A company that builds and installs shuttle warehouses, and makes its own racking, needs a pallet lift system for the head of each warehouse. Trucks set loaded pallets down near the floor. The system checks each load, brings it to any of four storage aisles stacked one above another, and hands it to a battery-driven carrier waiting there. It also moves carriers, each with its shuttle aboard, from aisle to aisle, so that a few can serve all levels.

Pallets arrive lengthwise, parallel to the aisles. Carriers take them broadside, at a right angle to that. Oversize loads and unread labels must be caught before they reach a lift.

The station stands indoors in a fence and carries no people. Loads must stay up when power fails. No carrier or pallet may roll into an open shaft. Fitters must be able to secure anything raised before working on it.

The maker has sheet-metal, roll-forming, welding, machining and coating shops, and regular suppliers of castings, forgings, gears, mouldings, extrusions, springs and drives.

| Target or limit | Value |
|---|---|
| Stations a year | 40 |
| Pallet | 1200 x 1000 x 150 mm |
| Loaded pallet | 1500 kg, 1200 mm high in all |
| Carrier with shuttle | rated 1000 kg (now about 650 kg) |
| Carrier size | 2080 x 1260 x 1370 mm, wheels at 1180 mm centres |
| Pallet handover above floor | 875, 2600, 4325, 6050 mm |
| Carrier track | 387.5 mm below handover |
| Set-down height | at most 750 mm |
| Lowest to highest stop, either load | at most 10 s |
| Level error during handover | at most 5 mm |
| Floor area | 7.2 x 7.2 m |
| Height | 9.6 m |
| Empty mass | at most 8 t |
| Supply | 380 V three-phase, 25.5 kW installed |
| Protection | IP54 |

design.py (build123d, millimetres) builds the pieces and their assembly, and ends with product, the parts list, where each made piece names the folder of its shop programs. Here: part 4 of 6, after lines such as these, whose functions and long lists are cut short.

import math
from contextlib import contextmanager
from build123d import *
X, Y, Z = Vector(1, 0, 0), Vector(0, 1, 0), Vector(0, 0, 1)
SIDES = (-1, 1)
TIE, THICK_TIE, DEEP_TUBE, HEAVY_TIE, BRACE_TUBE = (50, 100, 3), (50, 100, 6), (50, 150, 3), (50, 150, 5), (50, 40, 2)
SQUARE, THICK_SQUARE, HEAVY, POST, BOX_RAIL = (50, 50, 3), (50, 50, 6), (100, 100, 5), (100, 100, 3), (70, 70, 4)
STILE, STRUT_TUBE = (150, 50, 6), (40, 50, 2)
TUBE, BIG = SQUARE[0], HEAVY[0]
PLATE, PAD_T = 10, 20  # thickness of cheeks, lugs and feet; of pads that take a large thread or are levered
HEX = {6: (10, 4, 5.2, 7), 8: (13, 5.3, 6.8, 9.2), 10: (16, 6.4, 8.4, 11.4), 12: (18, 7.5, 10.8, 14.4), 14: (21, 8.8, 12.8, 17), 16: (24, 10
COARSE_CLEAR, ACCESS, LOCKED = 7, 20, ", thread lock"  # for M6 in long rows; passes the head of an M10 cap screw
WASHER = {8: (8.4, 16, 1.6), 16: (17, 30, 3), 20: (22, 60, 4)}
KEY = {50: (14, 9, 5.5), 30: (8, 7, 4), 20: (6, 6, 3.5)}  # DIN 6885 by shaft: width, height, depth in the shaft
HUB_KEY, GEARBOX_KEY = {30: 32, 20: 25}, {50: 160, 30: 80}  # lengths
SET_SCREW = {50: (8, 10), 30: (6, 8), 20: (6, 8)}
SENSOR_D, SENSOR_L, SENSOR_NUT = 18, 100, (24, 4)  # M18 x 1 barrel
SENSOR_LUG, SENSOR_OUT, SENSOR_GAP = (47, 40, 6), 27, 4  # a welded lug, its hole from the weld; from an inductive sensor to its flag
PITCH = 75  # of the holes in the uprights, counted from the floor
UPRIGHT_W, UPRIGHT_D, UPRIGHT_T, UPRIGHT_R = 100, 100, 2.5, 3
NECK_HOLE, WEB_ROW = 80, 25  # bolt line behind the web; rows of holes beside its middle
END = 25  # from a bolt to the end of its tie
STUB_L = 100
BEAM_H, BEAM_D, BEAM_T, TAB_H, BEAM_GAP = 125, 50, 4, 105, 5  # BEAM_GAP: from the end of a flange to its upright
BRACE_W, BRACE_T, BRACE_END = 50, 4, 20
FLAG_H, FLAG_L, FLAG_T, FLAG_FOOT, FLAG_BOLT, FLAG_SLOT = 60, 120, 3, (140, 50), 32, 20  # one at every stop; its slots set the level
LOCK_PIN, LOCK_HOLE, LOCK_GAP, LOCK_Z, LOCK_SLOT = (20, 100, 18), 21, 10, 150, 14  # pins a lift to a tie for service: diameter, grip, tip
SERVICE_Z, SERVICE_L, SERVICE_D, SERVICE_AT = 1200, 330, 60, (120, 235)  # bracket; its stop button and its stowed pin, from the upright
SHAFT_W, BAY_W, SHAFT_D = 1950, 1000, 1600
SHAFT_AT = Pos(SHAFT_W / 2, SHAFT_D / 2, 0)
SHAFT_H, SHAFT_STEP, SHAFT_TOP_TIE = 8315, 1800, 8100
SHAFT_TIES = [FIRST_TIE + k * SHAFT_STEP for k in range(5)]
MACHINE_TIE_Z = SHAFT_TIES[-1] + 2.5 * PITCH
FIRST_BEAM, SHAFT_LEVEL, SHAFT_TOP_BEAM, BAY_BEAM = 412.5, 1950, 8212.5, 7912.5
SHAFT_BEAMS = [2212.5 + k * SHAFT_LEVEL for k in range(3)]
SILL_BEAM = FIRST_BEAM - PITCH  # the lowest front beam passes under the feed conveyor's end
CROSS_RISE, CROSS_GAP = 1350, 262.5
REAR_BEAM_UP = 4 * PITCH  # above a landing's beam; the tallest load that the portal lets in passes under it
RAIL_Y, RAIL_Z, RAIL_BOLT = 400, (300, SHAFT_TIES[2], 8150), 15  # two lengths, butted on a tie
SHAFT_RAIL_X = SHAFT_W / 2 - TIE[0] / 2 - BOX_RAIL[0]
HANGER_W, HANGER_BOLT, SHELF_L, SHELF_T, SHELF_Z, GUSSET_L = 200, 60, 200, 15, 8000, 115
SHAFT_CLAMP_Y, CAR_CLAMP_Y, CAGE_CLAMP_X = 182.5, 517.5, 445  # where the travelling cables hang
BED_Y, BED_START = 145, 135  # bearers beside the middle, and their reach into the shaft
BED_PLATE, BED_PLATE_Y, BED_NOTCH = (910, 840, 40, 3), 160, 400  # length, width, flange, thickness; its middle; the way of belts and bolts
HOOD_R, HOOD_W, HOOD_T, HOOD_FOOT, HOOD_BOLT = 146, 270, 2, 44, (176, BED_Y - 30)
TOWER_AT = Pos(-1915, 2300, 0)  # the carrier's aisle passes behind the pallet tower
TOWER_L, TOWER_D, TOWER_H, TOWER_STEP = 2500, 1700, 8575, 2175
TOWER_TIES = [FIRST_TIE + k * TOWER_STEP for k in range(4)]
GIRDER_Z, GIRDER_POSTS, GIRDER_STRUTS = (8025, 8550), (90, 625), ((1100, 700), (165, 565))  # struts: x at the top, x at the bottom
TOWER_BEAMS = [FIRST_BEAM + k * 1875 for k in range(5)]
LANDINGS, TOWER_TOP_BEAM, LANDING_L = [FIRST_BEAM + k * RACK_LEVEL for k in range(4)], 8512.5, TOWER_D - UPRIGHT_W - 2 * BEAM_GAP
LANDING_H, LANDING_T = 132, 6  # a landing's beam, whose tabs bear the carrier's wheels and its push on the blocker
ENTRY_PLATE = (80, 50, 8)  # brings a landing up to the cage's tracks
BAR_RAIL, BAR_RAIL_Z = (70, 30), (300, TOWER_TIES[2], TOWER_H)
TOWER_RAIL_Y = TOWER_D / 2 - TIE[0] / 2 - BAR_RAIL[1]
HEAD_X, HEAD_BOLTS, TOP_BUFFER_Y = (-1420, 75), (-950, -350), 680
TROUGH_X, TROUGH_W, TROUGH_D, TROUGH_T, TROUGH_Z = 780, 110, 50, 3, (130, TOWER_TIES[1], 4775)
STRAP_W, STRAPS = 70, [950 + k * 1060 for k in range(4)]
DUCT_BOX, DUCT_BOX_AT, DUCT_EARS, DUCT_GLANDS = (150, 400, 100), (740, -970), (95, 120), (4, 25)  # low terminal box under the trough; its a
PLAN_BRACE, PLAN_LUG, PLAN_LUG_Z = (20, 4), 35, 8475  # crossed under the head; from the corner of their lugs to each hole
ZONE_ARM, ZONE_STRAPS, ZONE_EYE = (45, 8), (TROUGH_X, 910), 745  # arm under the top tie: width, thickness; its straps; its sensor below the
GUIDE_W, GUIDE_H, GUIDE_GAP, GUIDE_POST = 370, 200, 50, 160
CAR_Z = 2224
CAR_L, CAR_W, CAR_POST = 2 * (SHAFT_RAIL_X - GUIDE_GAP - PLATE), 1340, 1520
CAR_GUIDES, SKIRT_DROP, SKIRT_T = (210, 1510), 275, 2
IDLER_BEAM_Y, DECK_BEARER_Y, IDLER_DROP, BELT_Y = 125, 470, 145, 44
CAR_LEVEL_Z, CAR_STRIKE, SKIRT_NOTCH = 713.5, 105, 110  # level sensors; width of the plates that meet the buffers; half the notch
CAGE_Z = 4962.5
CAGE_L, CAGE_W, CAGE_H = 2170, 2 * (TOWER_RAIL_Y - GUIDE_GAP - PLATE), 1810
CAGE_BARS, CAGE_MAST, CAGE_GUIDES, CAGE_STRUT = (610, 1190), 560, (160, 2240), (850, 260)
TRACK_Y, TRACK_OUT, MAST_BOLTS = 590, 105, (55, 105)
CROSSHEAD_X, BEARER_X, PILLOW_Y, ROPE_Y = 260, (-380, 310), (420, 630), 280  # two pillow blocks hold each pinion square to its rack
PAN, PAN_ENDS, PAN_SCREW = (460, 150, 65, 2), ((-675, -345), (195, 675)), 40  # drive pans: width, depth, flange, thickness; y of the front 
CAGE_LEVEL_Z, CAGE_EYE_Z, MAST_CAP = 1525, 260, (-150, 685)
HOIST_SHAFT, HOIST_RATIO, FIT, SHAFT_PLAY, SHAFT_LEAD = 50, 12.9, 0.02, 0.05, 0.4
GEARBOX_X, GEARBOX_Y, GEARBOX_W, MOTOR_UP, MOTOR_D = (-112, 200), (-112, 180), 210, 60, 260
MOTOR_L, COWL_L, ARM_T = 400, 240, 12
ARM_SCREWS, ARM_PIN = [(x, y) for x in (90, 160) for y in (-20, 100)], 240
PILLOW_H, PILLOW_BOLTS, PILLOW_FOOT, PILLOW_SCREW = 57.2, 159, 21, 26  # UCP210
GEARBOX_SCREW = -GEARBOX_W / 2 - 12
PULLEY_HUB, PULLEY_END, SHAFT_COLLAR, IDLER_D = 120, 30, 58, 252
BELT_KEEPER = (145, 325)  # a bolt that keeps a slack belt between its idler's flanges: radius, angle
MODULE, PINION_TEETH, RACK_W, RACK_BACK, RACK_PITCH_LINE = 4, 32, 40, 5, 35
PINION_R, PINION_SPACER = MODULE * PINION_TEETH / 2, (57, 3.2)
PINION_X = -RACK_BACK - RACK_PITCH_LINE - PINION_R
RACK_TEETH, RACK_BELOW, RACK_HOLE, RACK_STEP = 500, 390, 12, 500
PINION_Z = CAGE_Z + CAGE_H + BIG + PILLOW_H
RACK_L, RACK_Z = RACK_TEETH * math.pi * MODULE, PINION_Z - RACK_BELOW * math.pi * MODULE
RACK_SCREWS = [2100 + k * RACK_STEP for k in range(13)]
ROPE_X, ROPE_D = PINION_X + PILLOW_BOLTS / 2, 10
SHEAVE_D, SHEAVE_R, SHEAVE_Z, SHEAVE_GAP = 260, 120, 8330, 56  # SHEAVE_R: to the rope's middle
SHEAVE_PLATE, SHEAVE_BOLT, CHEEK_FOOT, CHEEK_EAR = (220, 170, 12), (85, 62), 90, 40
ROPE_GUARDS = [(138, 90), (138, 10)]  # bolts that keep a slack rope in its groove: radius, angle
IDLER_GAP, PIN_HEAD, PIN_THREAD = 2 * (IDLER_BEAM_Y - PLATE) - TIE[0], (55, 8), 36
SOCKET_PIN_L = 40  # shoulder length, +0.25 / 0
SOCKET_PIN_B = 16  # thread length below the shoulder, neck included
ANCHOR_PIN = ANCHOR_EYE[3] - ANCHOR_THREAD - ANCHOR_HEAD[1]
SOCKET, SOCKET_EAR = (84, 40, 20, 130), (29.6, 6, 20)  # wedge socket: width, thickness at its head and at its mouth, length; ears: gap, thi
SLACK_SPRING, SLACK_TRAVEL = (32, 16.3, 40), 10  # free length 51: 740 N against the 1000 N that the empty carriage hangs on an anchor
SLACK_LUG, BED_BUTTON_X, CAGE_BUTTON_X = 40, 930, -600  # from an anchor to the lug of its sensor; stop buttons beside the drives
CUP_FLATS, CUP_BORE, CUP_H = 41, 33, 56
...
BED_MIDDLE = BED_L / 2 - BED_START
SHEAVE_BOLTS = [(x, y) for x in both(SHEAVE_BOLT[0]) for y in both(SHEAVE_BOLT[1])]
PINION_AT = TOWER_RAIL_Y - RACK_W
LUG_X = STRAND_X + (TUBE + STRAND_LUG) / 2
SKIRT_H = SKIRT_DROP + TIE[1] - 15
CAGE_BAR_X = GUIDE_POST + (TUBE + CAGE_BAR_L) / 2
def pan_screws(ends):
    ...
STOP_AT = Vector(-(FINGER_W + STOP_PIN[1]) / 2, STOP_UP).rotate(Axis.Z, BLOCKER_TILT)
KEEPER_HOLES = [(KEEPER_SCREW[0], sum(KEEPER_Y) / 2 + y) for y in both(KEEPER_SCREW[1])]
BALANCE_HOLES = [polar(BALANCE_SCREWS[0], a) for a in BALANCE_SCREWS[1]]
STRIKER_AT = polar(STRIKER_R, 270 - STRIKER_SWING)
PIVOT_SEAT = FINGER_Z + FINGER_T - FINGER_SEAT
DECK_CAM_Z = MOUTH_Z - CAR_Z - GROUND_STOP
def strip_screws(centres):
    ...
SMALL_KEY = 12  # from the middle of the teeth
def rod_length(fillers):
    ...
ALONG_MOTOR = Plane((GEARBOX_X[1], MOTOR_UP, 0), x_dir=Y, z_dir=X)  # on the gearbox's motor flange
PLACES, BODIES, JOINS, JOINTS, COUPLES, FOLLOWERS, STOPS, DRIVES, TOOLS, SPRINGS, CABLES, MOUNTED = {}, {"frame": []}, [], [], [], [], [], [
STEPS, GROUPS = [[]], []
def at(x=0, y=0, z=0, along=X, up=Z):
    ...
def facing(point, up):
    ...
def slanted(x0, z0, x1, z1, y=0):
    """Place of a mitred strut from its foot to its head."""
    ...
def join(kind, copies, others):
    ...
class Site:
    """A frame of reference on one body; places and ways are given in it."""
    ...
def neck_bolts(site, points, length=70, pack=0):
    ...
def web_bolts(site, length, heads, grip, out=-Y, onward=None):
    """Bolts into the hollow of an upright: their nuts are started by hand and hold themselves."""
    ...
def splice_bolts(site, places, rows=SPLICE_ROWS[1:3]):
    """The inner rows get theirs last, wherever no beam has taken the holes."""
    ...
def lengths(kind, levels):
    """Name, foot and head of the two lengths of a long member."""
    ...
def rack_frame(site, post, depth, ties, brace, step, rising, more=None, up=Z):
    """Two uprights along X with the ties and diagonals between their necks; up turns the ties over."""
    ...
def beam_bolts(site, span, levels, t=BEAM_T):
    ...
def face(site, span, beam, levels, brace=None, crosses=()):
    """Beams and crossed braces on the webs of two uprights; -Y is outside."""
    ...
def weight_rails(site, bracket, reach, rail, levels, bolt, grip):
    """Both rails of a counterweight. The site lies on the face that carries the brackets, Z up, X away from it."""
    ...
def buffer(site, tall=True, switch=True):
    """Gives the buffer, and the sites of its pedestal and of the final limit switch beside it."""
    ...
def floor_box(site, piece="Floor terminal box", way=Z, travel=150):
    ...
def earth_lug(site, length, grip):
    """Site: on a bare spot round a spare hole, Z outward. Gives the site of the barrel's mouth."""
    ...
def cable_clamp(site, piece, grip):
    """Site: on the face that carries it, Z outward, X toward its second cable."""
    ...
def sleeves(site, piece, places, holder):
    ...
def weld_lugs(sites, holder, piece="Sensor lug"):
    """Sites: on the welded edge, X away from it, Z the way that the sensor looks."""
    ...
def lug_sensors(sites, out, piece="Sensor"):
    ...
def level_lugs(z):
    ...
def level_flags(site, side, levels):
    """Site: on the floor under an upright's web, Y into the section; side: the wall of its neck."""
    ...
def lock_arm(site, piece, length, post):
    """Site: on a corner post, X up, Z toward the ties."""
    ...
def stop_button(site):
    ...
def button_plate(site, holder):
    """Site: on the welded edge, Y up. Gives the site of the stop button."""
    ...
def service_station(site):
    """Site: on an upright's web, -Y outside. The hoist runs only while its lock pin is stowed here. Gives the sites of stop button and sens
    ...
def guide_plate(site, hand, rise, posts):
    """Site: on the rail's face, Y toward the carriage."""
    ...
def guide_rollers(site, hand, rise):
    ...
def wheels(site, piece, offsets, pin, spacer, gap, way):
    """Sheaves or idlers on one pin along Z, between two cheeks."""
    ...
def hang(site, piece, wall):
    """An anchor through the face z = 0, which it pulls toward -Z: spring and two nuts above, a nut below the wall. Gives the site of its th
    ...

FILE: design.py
def slack_anchor(site, name, piece, wall, seats, socket=False):
    """An anchor whose cup the belt or rope pulls down on the face z = 0. If it goes slack, the spring lifts the nut below out of its sensor's sight."""
    slide, nut = site.joint(name, "slide", range=[0, SLACK_TRAVEL], holds_by="load"), HEX[16]
    end, target = CUP_H + nut[2] + 8, -wall - SLACK_TRAVEL - nut[3]
    with slide.aside("anchor", -Z, 260):
        slide.fit(piece, [Pos(0, 0, end)])
        if socket:
            over_ears, way_in = SOCKET_EAR[0] + 2 * SOCKET_EAR[1], SOCKET_PIN_L + SOCKET_PIN_B + 8
            slide.fit("Belt socket", [Pos(0, 0, end + ANCHOR_PIN)], -Z, 50)
            slide.screw("Shoulder screw 12x40", [(0, over_ears / 2 - SOCKET_PIN_L, end + ANCHOR_PIN)], Y, way_in)
            slide.screw("Lock nut M10", [(0, -over_ears / 2, end + ANCHOR_PIN)], -Y, way_in - over_ears)
        stop = slide.fit("Lock nut M16", [Pos(0, 0, target)], Z, end - target + 2)
    spring, cup = site.fit("Slack spring", travel=end + 2), slide.fit("Spring cup", travel=end + 2)
    slide.fit("Nut M16", [Pos(0, 0, CUP_H)], Z, end - CUP_H + 2)
    SPRINGS.append({"copy": spring[0], "from": [site.body, site.point(0, 0, 0)], "to": [name, site.point(0, 0, SLACK_SPRING[2])]})
    STOPS.extend({"joint": name, "at": lift, "between": [*part, seat]} for lift, part, seat in zip((0, SLACK_TRAVEL), (cup, stop), seats))
    return slide.moved(Pos(0, 0, end))


def set_screw(site, shaft, z, side=Y):
    d, length = SET_SCREW[shaft]
    site.screw(f"Set screw M{d}x{length}", [side * ((shaft - SHAFT_PLAY) / 2 + length) + Z * z], side, 30)


def key(spin, shaft, z, lengths=HUB_KEY):
    spin.fit(f"Key {KEY[shaft][0]}x{KEY[shaft][1]}x{lengths[shaft]}", [at(shaft / 2 - KEY[shaft][2], 0, z, Z, X)], X, 12)


def keyed_hub(spin, piece, shaft, z, key_z, screw, travel):
    """A keyed wheel, pushed on from the nearer end of its shaft with its hub outward."""
    hub = spin.moved(at(0, 0, z, X, Z if z > 0 else -Z))
    key(spin, shaft, key_z)
    wheel = hub.fit(piece, travel=travel)
    set_screw(hub, shaft, screw)
    return wheel[0]


def locked_hub(spin, piece, shaft, z, end, travel):
    """A hoist's wheel: pushed against its shoulder, turned into phase with its twin, and clamped by a locking assembly."""
    hub = spin.moved(at(0, 0, z, X, Z if z > 0 else -Z))
    wheel = hub.fit(piece, travel=travel)
    join("clamp", hub.fit("Locking assembly", [Pos(0, 0, end)], travel=travel), wheel + shaft)
    return wheel[0]


def bearing_unit(site, spin, piece, where, shaft, screw, way, travel):
    site.put([site.place(piece, where), spin.place(piece + " insert", where)], way, travel)
    set_screw(spin.moved(where), shaft, screw)


def hoist_gearmotor(site, spin, name, z, travel):
    """Hangs the gearmotor with its torque arm on a hoist's shaft. Gives the motor's site, stator and rotor."""
    box, where = site.moved(Pos(0, 0, z)), Pos(0, 0, z)
    motor = box.moved(ALONG_MOTOR.location)
    rotor = motor.joint(name + " rotor")
    key(spin, HOIST_SHAFT, z, GEARBOX_KEY)
    output, pinion = spin.place("Hoist gearbox output", where), rotor.place("Hoist gearbox input")
    by = [motor.place("Hoist motor stator"), rotor.place("Hoist motor rotor")]
    site.put([box.place("Hoist gearbox"), output, pinion, *by, *[motor.place("Hoist motor " + part) for part in ("brake", "cowl", "encoder")]], -Z, travel)
    set_screw(spin, HOIST_SHAFT, z + GEARBOX_SCREW)
    box.fit("Torque arm", [Pos(0, 0, GEARBOX_W / 2)], -Y, 260)
    box.bolt(12, 30, [(x, y, GEARBOX_W / 2 + ARM_T) for x, y in ARM_SCREWS], Z)
    COUPLES.append({"follows": rotor.body, "drive": spin.body, "ratio": HOIST_RATIO, "between": [pinion, output], "unit": True})
    return motor, by


def bolt_hoist_drive(site, gearbox, pillows):
    heads = [Vector(x, PILLOW_FOOT - PILLOW_H, z) for x in both(PILLOW_BOLTS / 2) for z in pillows]
    site.screw("Washer M16", heads, Y, 20)
    site.bolt(16, 150, [p + Y * WASHER[16][2] for p in heads], Y, WASHER[16][2] + PILLOW_FOOT + BIG, 130)
    site.bolt(16, 40, [(ARM_PIN, -PILLOW_H - BIG / 2, gearbox + GEARBOX_W / 2)], -Z)


def shoes(site, places):
    for where in places:
        shoe = site.moved(where)
        shoe.fit("Guide shoe", travel=50)
        shoe.screw("Cap screw M6x35" + LOCKED, [(x, 0, SHOE[2] - 7) for x in both(SHOE_BOLT)], Z, 45)


def counterweight(site, stile, height, filler, fillers, idlers=False):
    """X along its width."""
    h = STILE[1]
    beams = site.fit("Weight beam", [Pos(0, 0, h / 2)])
    stiles = [site.fit(stile, [at(side * (WEIGHT_W - h) / 2, 0, height / 2, side * Z, side * X)], side * X, weld=beams)[0] for side in SIDES]
    top = site.fit("Weight beam", [Pos(0, 0, height - h / 2)], weld=stiles)
    if idlers:
        site.fit("Weight cheek", [at(side * IDLER_GAP / 2, 0, height + WEIGHT_IDLER_UP, -side * Y, side * X) for side in SIDES], weld=top)
    else:
        sleeves(site, "Short sleeve", [(x, 0, height - h) for x in both(ROPE_Y)], *top)
    for k in range(fillers[0]):
        site.fit(filler, [Pos(0, 0, h + k * FILLER_T)], Y, 320)
    stack, length = h + fillers[0] * FILLER_T, rod_length(fillers)
    site.fit(f"Tie rod M16x{length}", [Pos(x, 0, stack + 25) for x in both(TIE_ROD_Y)], -Z, length)
    for z, out in ((stack, Z), (0, -Z)):
        site.screw("Lock nut M16", [(x, 0, z) for x in both(TIE_ROD_Y)], out, 28)
    shoes(site, [at(side * WEIGHT_W / 2, 0, z, Y, side * X) for side in SIDES for z in (SHOE_END, height - SHOE_END)])


def shaft_ends(site, y, centres, z):
    """Sites of two shafts along x, the first on the +y side; on each, X points to the other and Y up."""
    return [site.moved(at(0, y + side * centres / 2, z, -side * Y, -side * X)) for side in (1, -1)]


def cheeks(ends, side, holders):
    """Welds a cheek for each shaft on the side of the x axis named; the second shaft's takes up the chain."""
    for piece, end, turn, holder in zip(("Bearing cheek", "Take-up cheek"), ends, (-side, side), holders):
        cheek = end.fit(piece, [Pos(0, 0, turn * (CHEEK_X + PLATE / 2) - PLATE / 2)], -turn * Z, 50, weld=[holder])
    end.fit("Jack lug", [at(JACK_AT[0], 0, turn * CHEEK_X, -turn * Y, X)], -turn * Z, 50, weld=cheek)


def conveyor_shaft(site, name, piece, stay_piece=None, reach=DRIVE_ARM, bolt=None, inner=None, onward=None, offset=0):
    """A shaft that drops into two cheeks with its bearings: with its gearmotor if it has a stay, else against two jack screws."""
    spin, unit = site.joint(name), site.moved(Pos(0, 0, offset))
    with site.aside("conveyor shaft", Y, 120):
        spin.fit(piece)
        if stay_piece:
            key(spin, CONVEYOR_SHAFT, offset, GEARBOX_KEY)
            by = site.put([unit.place("Conveyor gearmotor"), spin.place("Conveyor gearmotor output", Pos(0, 0, offset))], -Z, 660)
            set_screw(spin, CONVEYOR_SHAFT, offset + DRIVE_SCREW)
            unit.fit(stay_piece, [at(0, -SHAFT_UP, 0, X, Y)], -Y, 30)
            unit.bolt(8, 20, [(x, -SHAFT_UP, z) for x, z in DRIVE_SCREWS], -Y)
            DRIVES.append({"joint": name, "by": by, "rated": 215, "peak": 400, "speed": 180, "brake": True})
        extra = inner(spin) if inner else None
        for side in SIDES:
            bearing_unit(site, spin, "Flange bearing", at(0, 0, side * CHEEK_X, side * X, -side * Z) * Rot(0, 0, 180), CONVEYOR_SHAFT, FLANGE_SCREW, side * Z, 130)
    for side in SIDES:
        site.bolt(14, 45, [(x, 0, side * (CHEEK_X + PLATE)) for x in both(FLANGE_BOLTS / 2)], side * Z, PLATE + FLANGE_FOOT, 2, onward)
    if stay_piece:
        unit.bolt(10, bolt[0], [(reach, -DRIVE_FOOT, 0)], Y, SHAFT_UP - DRIVE_FOOT + bolt[1])
    else:
        for side in SIDES:
            z = side * (CHEEK_X - JACK_AT[1])
            with site.aside("jack screw", -side * Z, 60, X * 20):
                site.screw(f"Cap screw M8x{JACK_SCREW}", [(FLANGE_BOLTS / 2 + FLANGE_EAR + JACK_SCREW, 0, z)], X, 20)
                site.fit("Nut M8", [at(JACK_AT[0] + PLATE, 0, z, Y, X)], -X, 30)
    return spin, extra


def chain_loop(site, piece, where, follows, drive, between):
    chain = site.place(piece, where)
    STEPS[-1].append({"put": [chain], "in_place": "threaded"})
    COUPLES.append({"follows": follows, "drive": drive, "between": between, "belt": chain})


def chain_conveyor(site, strands, ends, name, y, centres, z, bolt, onward=None):
    """Wear strips, shafts, sprockets and chains on two strands whose undersides lie at z."""
    kind, top = name.capitalize(), z + DEEP_TUBE[1]
    for x, strand in zip(both(STRAND_X), strands):
        holes = [Vector(x - STRIP_SCREW, y + dy, top) for dy in strip_screws(centres)]
        join("crimp", site.screw("Rivet nut M6", holes, Z, 20), [strand])
        site.fit(kind + " wear strip", [at(x, y, top, Y)])
        site.screw("Countersunk screw M6x25" + LOCKED, [p + Z * (STRIP[1] - 0.08) for p in holes], Z, 30)
    drive, _ = conveyor_shaft(ends[0], name + " chains", "Chain shaft", "Drive stay", bolt=bolt, onward=onward, offset=-DRIVE_X)
    tail, _ = conveyor_shaft(ends[1], name + " tail shaft", "Chain shaft", onward=onward)
    for side in SIDES:
        pair = [keyed_hub(spin, "Chain sprocket", CONVEYOR_SHAFT, s * STRAND_X, s * (STRAND_X + SMALL_KEY), SMALL_HUB[2], 45) for spin, s in ((drive, side), (tail, -side))]
        chain_loop(ends[0], kind + " chain", Pos(0, 0, side * STRAND_X), tail.body, drive.body, pair)

def blocker(site, name):
    """Site: on the face that carries it, Z outward, Y up. Gives its joint and striker."""
    swing = site.joint(name, range=[0, BLOCKER_TILT])
    seat, top, front = Pos(0, 0, PIVOT_SEAT), PIVOT_SEAT + PIVOT_BEARING[2], FINGER_Z + FINGER_T + BALANCE_T
    with site.aside("blocker", Z, 40):
        base = site.fit("Blocker base")
        site.fit("Blocker pivot", travel=30, weld=base)
        pin = site.fit("Stop pin", [Pos(STOP_AT)], travel=30)
        with site.aside("finger", Z, 40):
            finger = swing.fit("Blocker finger", [Pos(0, 0, FINGER_Z)])
            rings = site.put([swing.place("Pivot bearing outer ring", seat), site.place("Pivot bearing inner ring", seat)], Z, 30)
            with site.aside("balance"):
                weight = swing.fit("Balance weight", [Pos(0, 0, FINGER_Z + FINGER_T)])
                striker = swing.fit("Striker", [Pos(*STRIKER_AT, front)], Z, 20, weld=weight)
            swing.screw("Button screw M6x30" + LOCKED, [(x, y, front) for x, y in BALANCE_HOLES], Z, 35)
        site.screw("Pivot washer", [(0, 0, top)], Z, 30)
        site.screw("Button screw M6x10" + LOCKED, [(0, 0, top + PIVOT_WASHER[2])], Z, 30)
        block = site.fit("Keeper block", [Pos(0, 0, BLOCKER_T)], travel=30)
        site.fit("Keeper lip", [Pos(0, 0, BLOCKER_T + PAD_T)], travel=30)
        site.screw("Cap screw M10x55" + LOCKED, [(x, y, BLOCKER_T + PAD_T + LIP_T) for x, y in KEEPER_HOLES], Z, 60)
    join("press", base, pin)
    join("press", finger, rings[:1])
    STOPS.extend({"joint": name, "at": angle, "between": finger + stop} for angle, stop in ((0, block), (BLOCKER_TILT, pin)))
    return name, striker[0]


def docking_cam(site, holder):
    """Site: where the blocker that it tips stands when the cage has docked."""
    stand = site.fit("Cam stand", [at(CAM_STAND, BLOCKER_DROP, (CAGE_GAP + CAM_Z + PLATE) / 2, Z, X)], -Z, 30, weld=holder)
    return site.fit("Docking cam", [Pos(0, 0, CAM_Z)], -Z, 30, weld=stand)[0]


def pallet_carriage(car, guides):
    mid, top = TIE[1] / 2, TIE[1] + CAR_POST
    x, y = (CAR_L - TUBE) / 2, (CAR_W - TUBE) / 2
    with car.aside("carriage frame"):
        beams = car.fit("Idler beam", [Pos(0, s, mid) for s in both(IDLER_BEAM_Y)])
        ends = car.fit("Carriage end sill", [at(s, 0, mid, Y) for s in both(x)], weld=beams)
        bearers = car.fit("Deck bearer", [Pos(0, s, mid) for s in both(DECK_BEARER_Y)], weld=ends)
        sills = car.fit("Carriage sill", [Pos(0, s, mid) for s in both(y)], weld=ends)
        for side, beam in zip(SIDES, beams):
            car.fit("Carriage cheek", [at(s * IDLER_X, (side * (IDLER_GAP + PLATE) + s * PLATE) / 2, -IDLER_DROP, s * X, -s * Y) for s in SIDES], -Z, 300, weld=[beam])
        for side, *holders in zip(SIDES, ends, beams[::-1], bearers[::-1]):
            car.fit("Strike plate", [Pos(side * (CAR_L - CAR_STRIKE - PLATE) / 2, -side * (IDLER_BEAM_Y + DECK_BEARER_Y) / 2, -SHELF_T)], -Z, weld=holders)
        corners = [car.fit("Carriage post", [at(s, side * y, top - CAR_POST / 2, Z, X) for s in both(x)], weld=[sill]) for side, sill in zip(SIDES, sills)]
        lock_arm(car.moved(at(-CAR_L / 2, -y, LOCK_Z, Z, -X)), "Carriage lock arm", CAR_LOCK, corners[0][0])
        lugs = weld_lugs([car.moved(at(CAR_L / 2, y, z, X, Y)) for z in level_lugs(CAR_LEVEL_Z)], corners[1][1])
        for side, end in zip(SIDES, ends):
            posts = car.fit("Carriage post", [at(side * x, s - side * RAIL_Y, top - CAR_POST / 2, Z, X) for s in both(GUIDE_POST)], weld=[end])
            car.fit("Carriage end head", [at(side * x, 0, top + DEEP_TUBE[1] / 2, Y)], weld=posts)
            for site, rise in guides[side]:
                guide_plate(site, 1, rise, posts)
            car.fit("Side skirt", [at(side * CAR_L / 2, 0, SKIRT_H / 2 - SKIRT_DROP, side * Y, side * X)], side * X, weld=[end])
        for side, sill, posts in zip(SIDES, sills, corners):
            car.fit("Carriage head", [Pos(0, side * y, top + DEEP_TUBE[1] / 2)], weld=posts + [f"Carriage end head-{k}" for k in (1, 2)])
            car.fit("Front skirt", [at(0, side * CAR_W / 2, SKIRT_H / 2 - SKIRT_DROP, -side * X, side * Y)], side * Y, weld=[sill])
    for site, rise in guides[-1] + guides[1]:
        guide_rollers(site, 1, rise)
    for s in SIDES:
        block = car.moved(at(s * IDLER_X, 0, -IDLER_DROP, s * X, -s * Y))
        wheels(block, "Idler pulley", both(BELT_Y), "Idler pin", "Idler spacer", IDLER_GAP, -Y)
        block.bolt(12, 220, [(*polar(*BELT_KEEPER), IDLER_GAP / 2 + PLATE)], Z, IDLER_GAP + 2 * PLATE)
    cam = -CAR_W / 2 - SKIRT_T - PAD_T
    car.fit("Deck cam", [at(0, cam, DECK_CAM_Z, -X, Y)], -Y)
    car.bolt(10, 90, [(-CAM_STAND, cam, z) for z in DECK_CAM_SCREWS], -Y, PAD_T + SKIRT_T + TUBE)
    levels = lug_sensors(lugs, SHAFT_SPAN / 2 - FLAG_BOLT - SENSOR_GAP - y, "Level sensor")
    shafts, strands = shaft_ends(car, 0, DECK_C, TIE[1] + SHAFT_UP), []
    for side in SIDES:
        with car.aside("deck strand"):
            strand = car.fit("Deck strand", [at(side * STRAND_X, 0, TIE[1] + DEEP_TUBE[1] / 2, Y)])
            cheeks(shafts, side, strand * 2)
            car.fit("Strand lug", [Pos(side * LUG_X, s, TIE[1]) for s in both(DECK_BEARER_Y)], side * X, weld=strand)
        strands += strand
    car.bolt(10, 130, [(a, b, TIE[1] + PLATE) for a in both(LUG_X) for b in both(DECK_BEARER_Y)], Z, TIE[1] + PLATE)
    cable_clamp(car.moved(at(CAR_L / 2, CAR_CLAMP_Y, top + DEEP_TUBE[1] / 2, Y, X)), "Small cable clamp", TUBE)
    box = car.moved(at(0, -IDLER_BEAM_Y, TIE[1], -X))
    box.fit("Terminal box")
    box.bolt(12, 130, [(s, 0, BOX_EAR) for s in both(BOX_BOLT)], Z, BOX_EAR + TIE[1])
    chain_conveyor(car, strands, shafts, "deck", 0, DECK_C, TIE[1], (130, TIE[1]), Y * 200)
    eyes = []
    for side in SIDES:
        car.fit("Deck side guide", [at(side * SIDE_GUIDE_X, 0, TIE[1] + SIDE_GUIDE_H / 2, -side * Y)])
        car.bolt(10, 120, [(side * (SIDE_GUIDE_X + 30), s, 0) for s in both(y)], -Z, TIE[1] + SIDE_GUIDE_T)
        eyes.append(sensor(car, (side * SIDE_GUIDE_X, -side * EYE_AT[0], TIE[1] + EYE_AT[1]), -side * X, -SIDE_GUIDE_T, 1))
    eyes.append(sensor(car, (-SIDE_GUIDE_X, LOAD_EYE, TIE[1] + EYE_AT[1]), X, -SIDE_GUIDE_T, 1))
    return box, shafts[0], eyes, levels


def sensor(site, nose, look, seat, way=-1, piece="Sensor"):
    """Set in a tapped wall and locked by a nut, which bears this far from its nose: from the front, or from behind if negative.
    Gives the site of its back, where its cable leaves along -Z."""
    eye = site.moved(facing(nose, look))
    eye.fit(piece, way=way * Z, travel=SENSOR_L + 2)
    eye.screw("Sensor nut", [(0, 0, -abs(seat))], Z if seat > 0 else -Z, seat % SENSOR_L + 2)
    return eye.moved(Pos(0, 0, -SENSOR_L))


def pallet_lift():
    shaft = Site("frame", SHAFT_AT)
    left, middle, right = -SHAFT_W / 2, SHAFT_W / 2, SHAFT_W / 2 + BAY_W
    frames = [shaft.moved(at(x, -SHAFT_D / 2, 0, Y)) for x in (left, middle, right)]

    def machine_tie(site, up):
        site.fit("Machine tie", [at(0, 0, MACHINE_TIE_Z, X, up)], X)
        return [MACHINE_TIE_Z + dz for dz in both(PITCH / 2)]

    rack_frame(frames[0], "Upright", SHAFT_D, ("Shaft tie", [*SHAFT_TIES, SHAFT_TOP_TIE]), "Shaft diagonal", SHAFT_STEP, True)
    for frame in frames[1:]:
        rack_frame(frame, "Upright", SHAFT_D, ("Shaft tie", SHAFT_TIES), "Shaft diagonal", SHAFT_STEP, True, machine_tie)
    crosses, levels = [z + CROSS_GAP for z in SHAFT_BEAMS], [*SHAFT_BEAMS, SHAFT_TOP_BEAM]
    front, rear = shaft.moved(Pos(left, -SHAFT_D / 2, 0)), shaft.moved(at(middle, SHAFT_D / 2, 0, -X))
    face(front, SHAFT_W, "Shaft beam", [SILL_BEAM, *levels], "Shaft brace", crosses)
    face(rear, SHAFT_W, "Shaft beam", [FIRST_BEAM, *[z + REAR_BEAM_UP for z in LANDINGS[1:]], SHAFT_TOP_BEAM])  # a loaded pallet passes between them to each aisle
    for where in (Pos(middle, -SHAFT_D / 2, 0), at(right, SHAFT_D / 2, 0, -X)):
        face(shaft.moved(where), BAY_W, "Bay beam", [FIRST_BEAM, BAY_BEAM, *levels], "Bay brace", [z - PITCH for z in (crosses[0] - SHAFT_LEVEL + PITCH, *crosses)])
    splice_bolts(front, [-WEB_ROW, SHAFT_W + BAY_W + WEB_ROW])
    splice_bolts(rear, [-BAY_W - WEB_ROW, SHAFT_W + WEB_ROW])
    level_flags(rear, 1, [CAR_Z + stop + CAR_LEVEL_Z for stop in (GROUND_STOP, *CAR_STOPS)])
    service = service_station(front.moved(Pos(SHAFT_W, 0, SERVICE_Z)))
    halves = {side: shaft.moved(Rot(0, 0, 90 + 90 * side)) for side in SIDES}
    for half, top_bolt in zip(halves.values(), TOP_RAIL_BOLTS):
        for piece, *ends in lengths("shaft rail", RAIL_Z):
            half.fit(piece, [at(-SHAFT_RAIL_X - BOX_RAIL[0] / 2, RAIL_Y, sum(ends) / 2, Z, X)], X)
        half.bolt(10, 140, [(-SHAFT_RAIL_X, RAIL_Y + RAIL_BOLT, z) for z in (*SHAFT_RAIL_BOLTS, top_bolt)], X, BOX_RAIL[0] + TIE[0])
    weight_rails(shaft.moved(Pos(middle + TIE[0] / 2, 0, 0)), "Shaft rail bracket", SHAFT_BRACKET, "Shaft weight rail", SHAFT_TIES, 70, TIE[0])
    buffers = [buffer(half.moved(at(-CAR_BUFFER[0], CAR_BUFFER[1], 0, Y)), switch=side > 0) for side, half in halves.items()]
    buffers.append(buffer(shaft.moved(at(SHAFT_WEIGHT_X, 0, 0, Y))))
    base_box = floor_box(shaft.moved(at(right - 400, 0, 0, -Y)))
    earth = earth_lug(shaft.moved(at(right - WEB_ROW, SHAFT_D / 2, PITCH, -X, Y)), 20, UPRIGHT_T)
    cable_clamp(shaft.moved(at(middle - TIE[0] / 2, SHAFT_CLAMP_Y, SHAFT_TIES[2], -Y, -X)), "Small cable clamp", TIE[0])

    car = shaft.moved(Pos(0, 0, CAR_Z)).joint("pallet hoist", "slide", range=list(CAR_RANGE))
    guides = {side: [(car.moved(Rot(0, 0, 90 + 90 * side) * at(-SHAFT_RAIL_X, RAIL_Y, z, -Y)), rise) for z, rise in zip(CAR_GUIDES, (1, -1))] for side in SIDES}
    with shaft.aside("pallet carriage", Z, 6500):
        car_box, deck_drive, eyes, marks = pallet_carriage(car, guides)
    weight = shaft.moved(at(SHAFT_WEIGHT_X, 0, SHAFT_WEIGHT_Z, Y)).joint("pallet counterweight", "slide", range=[-CAR_RANGE[1], -CAR_RANGE[0]])
    with shaft.aside("counterweight", Z, 4200):
        counterweight(weight, "Shaft weight stile", SHAFT_WEIGHT_H, "Wide filler", SHAFT_FILLERS, True)
        wheels(weight.moved(at(0, 0, SHAFT_WEIGHT_H + WEIGHT_IDLER_UP, Y, X)), "Idler pulley", both(BELT_Y), "Idler pin", "Idler spacer", IDLER_GAP, Y)

    hanger = shaft.moved(Pos(left + TIE[0] / 2 + PLATE, 0, SHELF_Z))
    with hanger.aside("hanger", X):
        back = hanger.fit("Hanger plate", [at(-PLATE, 0, (SHAFT_TOP_TIE + SHAFT_TIES[-1]) / 2 - SHELF_Z, Y, X)])
        shelf = hanger.fit("Hanger shelf", way=X, weld=back)
        hanger.fit("Hanger gusset", [at(0, (HANGER_W - PLATE) / 2 * side + PLATE / 2, 0, X, -Y) for side in SIDES], X, weld=back + shelf)
    hanger.bolt(10, 80, [(0, y, z - SHELF_Z) for y in both(HANGER_BOLT) for z in (SHAFT_TIES[-1], SHAFT_TOP_TIE)], X, PLATE + TIE[0], 50)
    top_buffer = hanger.screw("Buffer", [(TOP_BUFFER_OUT, 0, 0)], -Z, 25)
    starts = [slack_anchor(hanger.moved(Pos(ANCHOR_OUT, y, SHELF_T)), f"belt anchor {k + 1}", "Belt anchor", SHELF_T, shelf * 2, True) for k, y in enumerate(both(BELT_Y))]
    nose = BELT_Y + SENSOR_D
    slack = [sensor(hanger, (ANCHOR_OUT, side * nose, -SENSOR_OUT), -side * Y, nose - HANGER_W / 2, piece="Slack sensor") for side in SIDES]

    bed = shaft.moved(Pos(middle, 0, BED_Z))
    with bed.aside("machine bed", Z, 900):
        bearers = bed.fit("Bed bearer", [Pos(BED_MIDDLE, y, BIG / 2) for y in both(BED_Y)])
        seat = bed.fit("Bed anchor plate", [Pos(3 * HOIST_R, 0, BIG)], weld=bearers)
        lugs = weld_lugs([bed.moved(at(3 * HOIST_R + SLACK_LUG, y, BIG, -Z, -X)) for y in both(BELT_Y)], *seat)
        bed.fit("Arm boss", [facing((ARM_PIN, BED_Y + BIG / 2, BIG / 2), Y)], Y, weld=bearers[1:])
        button = button_plate(bed.moved(at(BED_BUTTON_X, BED_Y, BIG, -X, Y)), bearers[1])
        for y, bearer in zip(both(BED_Y), bearers):
            bed.fit("Bed lug", [at(x, y, -55, Y, X) for x in (TIE[0] / 2, BAY_W - TIE[0] / 2 - PLATE)], -Z, weld=[bearer])
            sleeves(bed, "Long sleeve", [(x, y, 0) for x in both(PILLOW_BOLTS / 2)], bearer)
        bed.fit("Bed plate", [Pos(BAY_W / 2, BED_PLATE_Y, 0)], -Z, weld=bearers)
        arm = bed.fit("Buffer arm", [at(0, BED_BUFFER[1] + PLATE / 2, 0, X, -Y)], -Y, weld=bearers[:1])
        bed.fit("Buffer pad", [Pos(*BED_BUFFER)], -Z, weld=arm)
        bed.screw("Buffer", [BED_BUFFER], -Z, 25)
        watchers = lug_sensors(lugs, SLACK_LUG - SENSOR_D, "Slack sensor")
    for x, out in ((TIE[0] / 2 + PLATE, X), (BAY_W - TIE[0] / 2 - PLATE, -X)):
        bed.bolt(10, 80, [(x, y, -HEAVY_TIE[1] / 2) for y in both(BED_Y - END, BED_Y + END)], out, PLATE + TIE[0], onward=-Z * 400)
    drive = bed.moved(at(0, 0, BIG + PILLOW_H, X, -Y))
    spin = drive.joint("pulley shaft")
    with drive.aside("hoist drive", Y, 900):
        bar = spin.fit("Drive shaft")
        for side in SIDES:
            locked_hub(spin, "Drive pulley", bar, side * BELT_Y, PULLEY_END, 420)
        for side in SIDES:
            bearing_unit(drive, spin, "Pillow block", at(0, 0, side * BED_Y, side * X, side * Z), HOIST_SHAFT, PILLOW_SCREW, side * Z, 350)
        motor, by = hoist_gearmotor(drive, spin, "pallet hoist", GEARBOX_AT, 260)
    bolt_hoist_drive(drive, GEARBOX_AT, both(BED_Y))
    bed_ends = [into_sensor(back) for back in watchers] + [into_button(stop_button(button).moved(Rot(0, 0, 180)))[1:]]
    ends = [slack_anchor(bed.moved(Pos(3 * HOIST_R, y, BIG + SHELF_T)), f"belt anchor {k + 3}", "Belt anchor", SHELF_T, seat * 2, True) for k, y in enumerate(both(BELT_Y))]
    drive.fit("Pulley hood", way=Y, travel=250)
    drive.bolt(10, 120, [(HOOD_BOLT[0], HOOD_T - PILLOW_H, z) for z in both(HOOD_BOLT[1])], Y, HOOD_T + BIG, 130, X * 650)
    for frame in frames:
        necks = (NECK_HOLE, SHAFT_D - NECK_HOLE)
        if frame is frames[-1]:
            frame.fit("Shaft tie", [Pos(SHAFT_D / 2, 0, SHAFT_TOP_TIE)], travel=280)
            neck_bolts(frame, [(x, SHAFT_TOP_TIE) for x in necks])
        with frame.aside("cap"):
            cap = frame.fit("Cap beam", [Pos(SHAFT_D / 2, 0, SHAFT_H + BIG / 2)])
            frame.fit("Post stub", [at(x, 0, SHAFT_H - STUB_L / 2, -Z, X) for x in necks], -Z, weld=cap)
        neck_bolts(frame, [(x, SHAFT_H + PLATE - PITCH) for x in necks])

    deck = car.moved(Pos(0, 0, TIE[1] + DECK_TOP))
    load = Site(deck.moved(facing((0, 0, 0), -Y)).joint("pallet", "slide", range=[0, HANDOVER], after={car.body: GROUND_STOP}, lifts_off=True, comes_out=True).body, deck.origin)
    with load.aside("load", Y, 1400):
        pallet = load.fit("Pallet")
        join("rests", load.fit("Carton stack", [Pos(0, 0, PALLET[2])]), pallet)

    turn = math.degrees(1 / HOIST_R)  # degrees of a pulley for a millimetre of belt
    COUPLES.append({"follows": spin.body, "drive": car.body, "ratio": -2 * turn, "cable": True})
    COUPLES.append({"follows": weight.body, "drive": car.body, "ratio": -1, "cable": True})
    STOPS.extend({"joint": car.body, "at": end, "between": [piece, pad]} for end, piece, pad in zip(CAR_RANGE, ("Strike plate-1", "Carriage end head-1"), (buffers[0][0], *top_buffer)))
    DRIVES.append({"joint": car.body, "by": by, "rated": 13700, "peak": 27000, "speed": 750, "brake": True})
    TOOLS.append({"on": "Deck strand-1", "at": car.point(0, 0, TIE[1] + DECK_TOP), "payload_kg": PALLET_LOAD})
    return dict(shaft=shaft, car=car, weight=weight, spin=spin, starts=starts, ends=ends, motor=motor, base_box=base_box, car_box=car_box, deck_drive=deck_drive, eyes=eyes, slack=slack, marks=marks,
                bed_ends=bed_ends, service=service, earth=earth, switches=[switch for _, switch in buffers[::-1] if switch])


def girder(site, up):
    """The lattice on top of a frame of the carrier tower."""
    low, high = GIRDER_Z[0] + TUBE / 2, GIRDER_Z[1] - TUBE / 2
    with site.aside("girder", X):
        chord = site.fit("Girder chord", [at(0, 0, GIRDER_Z[0], X, up)])
        web = site.fit("Girder post", [at(x, 0, (low + high) / 2, Z, X) for x in both(*GIRDER_POSTS)], weld=chord)
        struts = site.fit("Girder strut", [slanted(side * bottom, low, side * top, high) for top, bottom in GIRDER_STRUTS for side in SIDES], weld=chord)
        site.fit("Girder chord", [at(0, 0, GIRDER_Z[1], X, up)], weld=web + struts)
    return GIRDER_Z


def cage_frame(cage, guides):
    x, y, low, high = (CAGE_L - TUBE) / 2, (CAGE_W - TUBE) / 2, TUBE / 2, CAGE_H - TUBE / 2
    sides = {}
    for side in SIDES:
        with cage.aside("cage side", side * Y):
            bottom = cage.fit("Cage side", [Pos(0, side * y, low)])
            posts = cage.fit("Cage post", [at(s, side * y, CAGE_H / 2, Z, X) for s in (-x, -GUIDE_POST, GUIDE_POST, x)], weld=bottom)
            struts = cage.fit("Cage strut", [slanted(s * CAGE_STRUT[0], TUBE, s * CAGE_STRUT[1], CAGE_BARS[0] - TUBE / 2, side * y) for s in SIDES], weld=bottom)
            for s, pair, brace in zip(SIDES, (posts[:2], posts[2:]), struts):
                bars = cage.fit("Cage bar", [Pos(s * CAGE_BAR_X, side * y, z) for z in CAGE_BARS], Y, 60, weld=pair)
                join("weld", [brace], bars[:1])
            cage.fit("Cage short bar", [Pos(0, side * y, z) for z in CAGE_BARS], Y, 60, weld=posts[1:3])
            top = cage.fit("Cage top side", [Pos(0, side * y, high)], weld=posts)
            guide_plate(guides[side][0], -side, 1, posts[1:3])
        sides[side] = (bottom, posts[:1], top)
        if side < 0:
            floor = cage.fit("Cage cross bar", [at(s, 0, low, Y) for s in (-x, 0)], Y, weld=bottom) + cage.fit("Cage sill", [at(x, 0, 0, Y, -Z)], Y, weld=bottom)
            rear = cage.fit("Cage cross bar", [at(-x, 0, z, Y) for z in CAGE_BARS], Y, weld=posts[:1])
            roof = cage.fit("Cage cross bar", [at(s, 0, high, Y) for s in both(x)], Y, weld=top)
            heads = cage.fit("Crosshead", [at(s, 0, CAGE_H - BIG / 2, Y, -Z) for s in both(CROSSHEAD_X)], Y, weld=top)
    for members, other in zip((floor, rear, roof + heads), sides[1]):
        join("weld", members, other)
    tracks = cage.fit("Cage track", [Pos(TRACK_OUT / 2, s, 1.5 * TUBE) for s in both(TRACK_Y)], weld=floor)
    seats = {}
    for s in both(*PILLOW_Y, ROPE_Y):
        bearer = cage.fit("Drive bearer", [Pos(sum(BEARER_X) / 2, s, CAGE_H + BIG / 2)], weld=heads)
        seats[s] = bearer + sleeves(cage, "Long sleeve", [(PINION_X + dx, s, CAGE_H) for dx in both(PILLOW_BOLTS / 2)], *bearer)[1:]
        if s == ROPE_Y:
            cage.fit("Arm boss", [facing((PINION_X - ARM_PIN, s - BIG / 2, CAGE_H + BIG / 2), -Y)], -Y, weld=bearer)
    lock_arm(cage.moved(at(-x, CAGE_W / 2, LOCK_Z, Z, Y)), "Cage lock arm", CAGE_LOCK, posts[0])
    mounts = (weld_lugs([cage.moved(at(x, CAGE_W / 2, z, Y, X)) for z in level_lugs(CAGE_LEVEL_Z)], posts[-1]),
              weld_lugs([cage.moved(at(x + s * TUBE / 2, y, CAGE_EYE_Z, s * X, -Y)) for s in SIDES], posts[-1]),  # one eye sees the carrier aboard, the other the gap clear
              [weld_lugs([cage.moved(at(ROPE_X + SLACK_LUG, s, CAGE_H + BIG, Z, -X))], seats[s][0])[0] for s in both(ROPE_Y)],
              button_plate(cage.moved(at(CAGE_BUTTON_X, y - PLATE, CAGE_H, X, -Y)), *top))
    cam = docking_cam(cage.moved(at(CAGE_L / 2 + CAGE_GAP, -BLOCKER_Y, low - BLOCKER_DROP, -Y, -X)), floor[2:])
    return tracks, cam, seats, mounts


def upper_guide(cage, site, side):
    """Bolted on over the pinion shaft."""
    y = side * (CAGE_W - TUBE) / 2
    with cage.aside("upper guide", Z, 1900):
        with cage.aside("mast"):
            masts = cage.fit("Cage mast", [at(s, y, CAGE_H + (CAGE_MAST + PAD_T) / 2, Z, X) for s in both(GUIDE_POST)])
            guide_plate(site, -side, 1, masts)
            cage.fit("Mast cap", [Pos(MAST_CAP[0], side * MAST_CAP[1], CAGE_H + CAGE_MAST)], weld=masts[:1])
            for s, mast in zip(SIDES, masts):
                cage.fit("Mast foot", [at(s * GUIDE_POST, y, CAGE_H, s * X)], -Z, weld=[mast])
        guide_rollers(site, -side, 1)
    cage.bolt(12, 90, [(x, y, CAGE_H + PAD_T) for x in both(*[GUIDE_POST + x for x in MAST_BOLTS])], Z, PAD_T + TUBE)


def drive_pans(cage):
    (_, deep, _, t), under = PAN, CAGE_H - BIG
    for piece, ends in zip(("Front drive pan", "Rear drive pan"), PAN_ENDS):
        with cage.aside("drive pan", X, 1600, -Z * 80):
            pan = cage.fit(piece, [at(0, sum(ends) / 2, under, Y)])
            cage.fit("Pan end", [at(0, y - side * 2 * t, under - deep / 2, X, -side * Y) for side, y in zip(SIDES, ends)], weld=pan)
        cage.screw("Button screw M6x10" + LOCKED, [(x, y, under - t) for x in both(CROSSHEAD_X) for y in pan_screws(ends)], -Z, 20)


def shuttle_aboard(carrier, rails):
    (x, _, h), (_, waist, *_) = SHUTTLE_RAIL, SHUTTLE_Z
    parts, axle = [carrier.place("Shuttle"), carrier.place("Shuttle deck")], CARRIER_Z[1] + h + SHUTTLE_WHEEL[0] / 2
    for side, rail in zip(SIDES, rails):
        running = [carrier.place("Shuttle wheel", facing((side * SHUTTLE_WAIST / 2, y, axle), side * X)) for y in both(*SHUTTLE_AXLES)]
        join("rests", running, [rail])
        parts += running + [carrier.place("Shuttle side roller", facing((side * x, y, waist), -Z)) for y in both(SHUTTLE_ROLLER[2])]
        end = carrier.moved(at(0, side * SHUTTLE[1] / 2, 0, -side * X, side * Y))
        parts += [end.place("Shuttle sensor", Pos(s, SHUTTLE_SENSOR[1], 0)) for s in both(SHUTTLE_SENSOR[0])]
        parts += [end.place("Shuttle panel", Pos(0, SHUTTLE_SENSOR[1], 0)), end.place("Shuttle lamp", Pos(*SHUTTLE_LAMP, 0))]
    carrier.put(parts, Y, 1200)


def carrier_aboard(cage, tracks):
    carrier = cage.moved(Pos(0, 0, 2 * TUBE))
    front = carrier.moved(at(0, -CARRIER_HALF, 0, X, -Y))
    with carrier.aside("carrier", X, 2400, Z * 60):
        parts = [carrier.place(piece) for piece in ("Carrier", "Carrier battery cabinet", "Carrier control cabinet")]
        parts += [front.place("Carrier scanner", Pos(*CARRIER_SCANNER, 0))] + [front.place("Carrier eye", Pos(*p, 0)) for p in CARRIER_EYES]
        for side, track in zip(SIDES, tracks):
            hubs = [facing((x, side * CARRIER_HALF, CARRIER_WHEEL[0] / 2), side * Y) for x in both(CARRIER_AXLE)]
            tyres = [carrier.place("Carrier tyre", hub) for hub in hubs]
            join("rests", tyres, [track])
            parts += tyres + [carrier.place(piece, hub) for piece in ("Carrier wheel", "Carrier hub") for hub in hubs]
            parts += [carrier.place("Carrier wheel housing", at(0, side * (CARRIER_HALF + HOUSING[2] / 2), 0, end * X)) for end in SIDES]
            parts.append(carrier.place("Carrier strand", Pos(side * STRAND_X, 0, 0)))
        rails = [carrier.place("Shuttle rail", at(side * SHUTTLE_RAIL[0], 0, CARRIER_Z[1], side * X)) for side in SIDES]
        carrier.put(parts + rails)
        shuttle_aboard(carrier, rails)

def carrier_lift():
    tower = Site("frame", TOWER_AT)
    for side in SIDES:
        rack_frame(tower.moved(Pos(-TOWER_L / 2, side * TOWER_D / 2, 0)), "Long upright", TOWER_L, ("Tower tie", TOWER_TIES), "Tower diagonal", TOWER_STEP, False, girder, -side * Z)
    weight_face = tower.moved(at(-TOWER_L / 2, TOWER_D / 2, 0, -Y))
    face(weight_face, TOWER_D, "Tower beam", TOWER_BEAMS, "Tower brace", [z + CROSS_GAP for z in TOWER_BEAMS[:-1]])
    exit_face = tower.moved(at(TOWER_L / 2, -TOWER_D / 2, 0, Y))
    face(exit_face, TOWER_D, "Tower beam", [TOWER_BEAMS[-1], TOWER_TOP_BEAM])
    splice_bolts(weight_face, [-WEB_ROW, TOWER_D + WEB_ROW])
    splice_bolts(exit_face, [x + dx for x in (0, TOWER_D) for dx in both(WEB_ROW)])
    level_flags(exit_face.moved(Pos(TOWER_D, 0, 0)), -1, [CAGE_Z + stop + CAGE_LEVEL_Z for stop in CAGE_STOPS])
    service = service_station(weight_face.moved(Pos(0, 0, SERVICE_Z)))
    racks = []
    for side in SIDES:
        with tower.aside("racked rail", -side * Y):
            for piece, *ends in lengths("tower rail", BAR_RAIL_Z):
                tower.fit(piece, [at(0, side * (TOWER_RAIL_Y + BAR_RAIL[1] / 2) - BAR_RAIL[1] / 2, sum(ends) / 2, Z, Y)])
            racks += tower.fit("Rack", [at(-RACK_BACK - RACK_PITCH_LINE, side * (TOWER_RAIL_Y - RACK_W / 2), RACK_Z, Z, -Y)], -side * Y)
            tower.screw("Cap screw M8x50" + LOCKED, [(-RACK_BACK - RACK_HOLE, side * (PINION_AT + 9), z) for z in RACK_SCREWS], -side * Y, 65)
        tower.screw("Cap screw M10x25" + LOCKED, [(-RAIL_BOLT, side * ((TOWER_D - TIE[0]) / 2 + TIE[2]), z) for z in TOWER_RAIL_BOLTS], side * Y, 80)
    weight_rails(tower.moved(at(-TOWER_L / 2 - BEAM_T, 0, 0, -X)), "Tower rail bracket", TOWER_BRACKET, "Tower weight rail", TOWER_BEAMS, 25, BEAM_T)
    buffers = [buffer(tower.moved(Pos(-side * TRACK_Y, side * (CAGE_W - TUBE) / 2, 0)), False, side < 0) for side in SIDES]
    buffers.append(buffer(tower.moved(at(TOWER_WEIGHT_X, 0, 0, Y)), False))
    front = -(TOWER_D + TIE[0]) / 2
    for piece, *ends in lengths("cable trough", TROUGH_Z):
        with tower.aside("trough", -Y):
            duct = tower.fit(piece, [at(TROUGH_X, front, sum(ends) / 2, Z, X)])
            tower.fit("Trough strap", [at(TROUGH_X, front - TROUGH_D, z, X, -Y) for z in STRAPS if ends[0] < z < ends[1]], -Y, weld=duct)
    tower.bolt(10, 70, [(TROUGH_X, front - TROUGH_T, z) for z in TROUGH_BOLTS[:-1]], -Y, TROUGH_T + TIE[0])
    cable_clamp(tower.moved(at(TROUGH_X, front + TIE[0], TROUGH_BOLTS[-1], X, Y)), "Large cable clamp", TIE[0] + TROUGH_T)
    tower.fit("Zone sensor arm", [at(0, front, TOWER_TIES[-1], X, -Y)], -Y)
    tower.bolt(10, 80, [(x, front - ZONE_ARM[1], TOWER_TIES[-1] + END) for x in ZONE_STRAPS], -Y, ZONE_ARM[1] + TIE[0])
    zone = sensor(tower, ((CAGE_L - TUBE) / 2, front + 85, TOWER_TIES[-1] - ZONE_EYE), Y, 85)
    base_box = floor_box(tower.moved(Pos(*DUCT_BOX_AT, 0)), "Low terminal box", -Y, DUCT_BOX[1])
    earth = earth_lug(tower.moved(at(TOWER_L / 2, -TOWER_D / 2 - WEB_ROW, PITCH, -Y, X)), 20, UPRIGHT_T)

    cage = tower.moved(Pos(0, 0, CAGE_Z)).joint("carrier hoist", "slide", range=list(CAGE_RANGE))
    guides = {side: [cage.moved(at(0, side * TOWER_RAIL_Y, z, -side * X)) for z in CAGE_GUIDES] for side in SIDES}
    drive = cage.moved(at(PINION_X, 0, PINION_Z - CAGE_Z, -X, Y))
    spin = drive.joint("pinion shaft")
    with tower.aside("cage", Z, 3900):
        with cage.aside("cage frame"):
            tracks, cage_cam, seats, (level, eyes, slack, button) = cage_frame(cage, guides)
        for side in SIDES:
            guide_rollers(guides[side][0], -side, 1)
        box = cage.moved(at(0, 0, CAGE_H - BIG, X, -Z))
        box.fit("Terminal box")
        box.bolt(12, 130, [(s, 0, BOX_EAR) for s in both(BOX_BOLT)], Z, BOX_EAR + BIG)
        cable_clamp(cage.moved(at(CAGE_CLAMP_X, -CAGE_W / 2, CAGE_BARS[1], -X, -Y)), "Large cable clamp", TUBE)
        slack = lug_sensors(slack, SLACK_LUG - SENSOR_D, "Slack sensor")
        starts = [slack_anchor(cage.moved(at(ROPE_X, y, CAGE_H, X, -Z)), f"rope anchor {k + 1}", "Rope terminal", BIG, seats[y]) for k, y in enumerate(both(ROPE_Y))]
        marks = lug_sensors(level, (TOWER_SPAN - CAGE_L + TUBE) / 2 - FLAG_BOLT - SENSOR_GAP, "Level sensor") + lug_sensors(eyes, 55)
        stop_button(button)
        cage_blocker = blocker(cage.moved(at(CAGE_L / 2, BLOCKER_Y, TUBE / 2 - BLOCKER_DROP, Y, X)), "cage blocker")
        cage.screw("Cap screw M10x20" + LOCKED, [(CAGE_L / 2 - THICK_TIE[2], BLOCKER_Y + y, TUBE / 2) for y in both(BLOCKER_BOLT)], -X, 70)
        carrier_aboard(cage, tracks)
    with drive.aside("hoist drive", Y, 2000, X * 12):
        bar = spin.fit("Cross shaft")
        motor, by = hoist_gearmotor(drive, spin, "carrier hoist", CAGE_GEARBOX_AT, 1080)
        for side in SIDES:
            for y in PILLOW_Y:
                bearing_unit(drive, spin, "Pillow block", at(0, 0, side * y, side * X, side * Z), HOIST_SHAFT, PILLOW_SCREW, side * Z, 420)
            spin.fit("Pinion spacer", [facing((0, 0, side * PINION_AT), -side * Z)], side * Z)
        pinions = [locked_hub(spin, "Pinion", bar, z, RACK_W, 60) for z in both(PINION_AT)]
    bolt_hoist_drive(drive, CAGE_GEARBOX_AT, both(*PILLOW_Y))
    for side in SIDES:
        upper_guide(cage, guides[side][1], side)
    drive_pans(cage)
    weight = tower.moved(at(TOWER_WEIGHT_X, 0, TOWER_WEIGHT_Z, Y)).joint("carrier counterweight", "slide", range=[-CAGE_RANGE[1], -CAGE_RANGE[0]])
    with tower.aside("counterweight", Z, 7300):
        counterweight(weight, "Tower weight stile", TOWER_WEIGHT_H, "Narrow filler", TOWER_FILLERS)
        cover = weight.moved(at(0, STILE[0] / 2, TOWER_WEIGHT_H / 2, -X, Y))
        cover.fit("Weight cover")
        cover.screw("Button screw M6x10" + LOCKED, [(x, y, WEIGHT_COVER[2]) for x in both(WEIGHT_SCREWS[0]) for y in WEIGHT_SCREWS[1]], Z, 20)
        ends = [hang(weight.moved(at(y, 0, TOWER_WEIGHT_H - STILE[1], X, -Z)), "Rope terminal", STILE[1]) for y in both(ROPE_Y)]

    top = PLAN_LUG_Z + PLAN_LUG
    for side in SIDES:
        y = side * (TOWER_D / 2 - NECK_HALF)
        tower.fit("Brace lug", [at(x, y, PLAN_LUG_Z, -side * X) for x in both(PLAN_CORNER[0])], -side * Y, 30)
        for s in SIDES:
            web_bolts(tower, 20, [(s * PLAN_CORNER[0], y - side * BRACE_T, PLAN_LUG_Z)], BRACE_T, -side * Y, -s * X * 45)
    for side, pack in zip(SIDES, (0, BRACE_T)):  # the second crosses the first on spacers
        corner = Vector(PLAN_CORNER[0], side * PLAN_CORNER[1])
        if pack:
            tower.screw("Brace spacer", [corner * s + Z * top for s in SIDES], Z, 12)
        tower.fit("Plan brace", [at(0, 0, top + pack, corner)], Z, 12)
        tower.bolt(8, 25, [corner * s + Z * (top + pack + PLAN_BRACE[1]) for s in SIDES], Z, BRACE_T + pack + PLAN_BRACE[1])
    head, crosses = tower.moved(Pos(0, 0, TOWER_H)), (*SHEAVES_X, HEAD_X[0] + BIG / 2)
    with head.aside("head"):
        spine = head.fit("Head spine", [Pos(sum(SHEAVES_X) / 2, 0, BIG / 2)])
        beams = head.fit("Head cross beam", [at(x, 0, BIG / 2, Y, -Z) for x in crosses])
        join("weld", spine, beams[:2])
        head.fit("Head side", [Pos(sum(HEAD_X) / 2, y, BIG / 2) for y in both(TOWER_D / 2)], weld=beams)
        for x, beam in zip(crosses[::2], beams[::2]):
            head.fit("Buffer pad", [Pos(x, y, -SHELF_T) for y in both(TOP_BUFFER_Y)], -Z, weld=[beam])
            head.screw("Buffer", [(x, y, -SHELF_T) for y in both(TOP_BUFFER_Y)], -Z, 30)
        for x, beam in zip(SHEAVES_X, beams):
            head.fit("Sheave seat", [Pos(x, y, -PAD_T) for y in both(ROPE_Y)], -Z, weld=[beam])
        under = -PAD_T - SHEAVE_PLATE[2]
        for y in both(ROPE_Y):
            for x, hand in zip(SHEAVES_X, (1, -1)):
                block = head.moved(at(x, y, SHEAVE_Z - TOWER_H, hand * X, -hand * Y))
                with block.aside("sheave bracket", -Y, 50):
                    top = head.fit("Sheave plate", [Pos(x, y, under)])
                    block.fit("Sheave cheek", [Pos(0, 0, side * (SHEAVE_GAP + PLATE) / 2 - PLATE / 2) for side in SIDES], -Y, weld=top)
                head.bolt(12, 30, [(x + dx, y + dy, under) for dx, dy in SHEAVE_BOLTS], -Z)
                wheels(block, "Sheave", [0], "Sheave pin", "Outer spacer", SHEAVE_GAP, -Y)
                block.bolt(10, 90, [(*polar(*guard), SHEAVE_GAP / 2 + PLATE) for guard in ROPE_GUARDS], Z, SHEAVE_GAP + 2 * PLATE)
    head.bolt(12, 170, [(x, y, BIG) for x in HEAD_BOLTS for y in both(TOWER_D / 2)], Z, BIG + TUBE)

    cams = []
    for k, z in enumerate(LANDINGS):
        with exit_face.aside("landing", -Y, 200):
            beam = exit_face.fit("Landing beam", [Pos(TOWER_D / 2, -LANDING_T, z)])
            bearer = exit_face.fit("Landing bearer", [Pos(TOWER_D / 2, TUBE / 2, z)], Y, weld=beam)
            for x in both(TRACK_Y):
                exit_face.fit("Landing packer", [Pos(TOWER_D / 2 + x, BEAM_D - LANDING_T - PACKER_W / 2, z + THICK_TIE[1] / 2)], Y, weld=beam + bearer)
                exit_face.fit("Entry plate", [Pos(TOWER_D / 2 + x, ENTRY_PLATE[1] / 2, z + LANDING_H / 2)], weld=beam)
            cams.append(docking_cam(tower.moved(at(CAGE_L / 2, BLOCKER_Y, z - BLOCKER_DROP, Y, X)), bearer))
            name, striker = blocker(tower.moved(at(CAGE_L / 2 + CAGE_GAP, -BLOCKER_Y, z - BLOCKER_DROP, -Y, -X)), f"landing blocker {k + 1}")
            tower.screw("Cap screw M10x20" + LOCKED, [(CAGE_L / 2 + CAGE_GAP + THICK_TIE[2], y - BLOCKER_Y, z) for y in both(BLOCKER_BOLT)], X, 70)
        FOLLOWERS.append({"joint": name, "between": [striker, cage_cam], "toward": -1})
    beam_bolts(exit_face, TOWER_D, LANDINGS, LANDING_T)
    FOLLOWERS.append({"joint": cage_blocker[0], "between": [cage_blocker[1], *cams], "toward": -1})

    COUPLES.append({"follows": spin.body, "drive": cage.body, "ratio": math.degrees(1 / PINION_R), "between": [pinions[0], racks[0]]})
    STOPS.extend({"joint": cage.body, "at": end, "between": [piece, pad]} for end, piece, (pad, _) in zip(CAGE_RANGE, ("Cage side-1", "Weight beam-3"), buffers[::2]))
    COUPLES.append({"follows": weight.body, "drive": cage.body, "ratio": -1, "cable": True})
    DRIVES.append({"joint": cage.body, "by": by, "rated": 13600, "peak": 27000, "speed": 750, "brake": True})
    TOOLS.append({"on": tracks[0], "at": cage.point(0, 0, 2 * TUBE), "payload_kg": CARRIER_LOAD})
    return dict(tower=tower, cage=cage, weight=weight, starts=starts, ends=ends, motor=motor, base_box=base_box, cage_box=box, marks=marks, slack=slack, button=button,
                zone=zone, service=service, earth=earth, switches=[switch for _, switch in buffers[::-1] if switch])
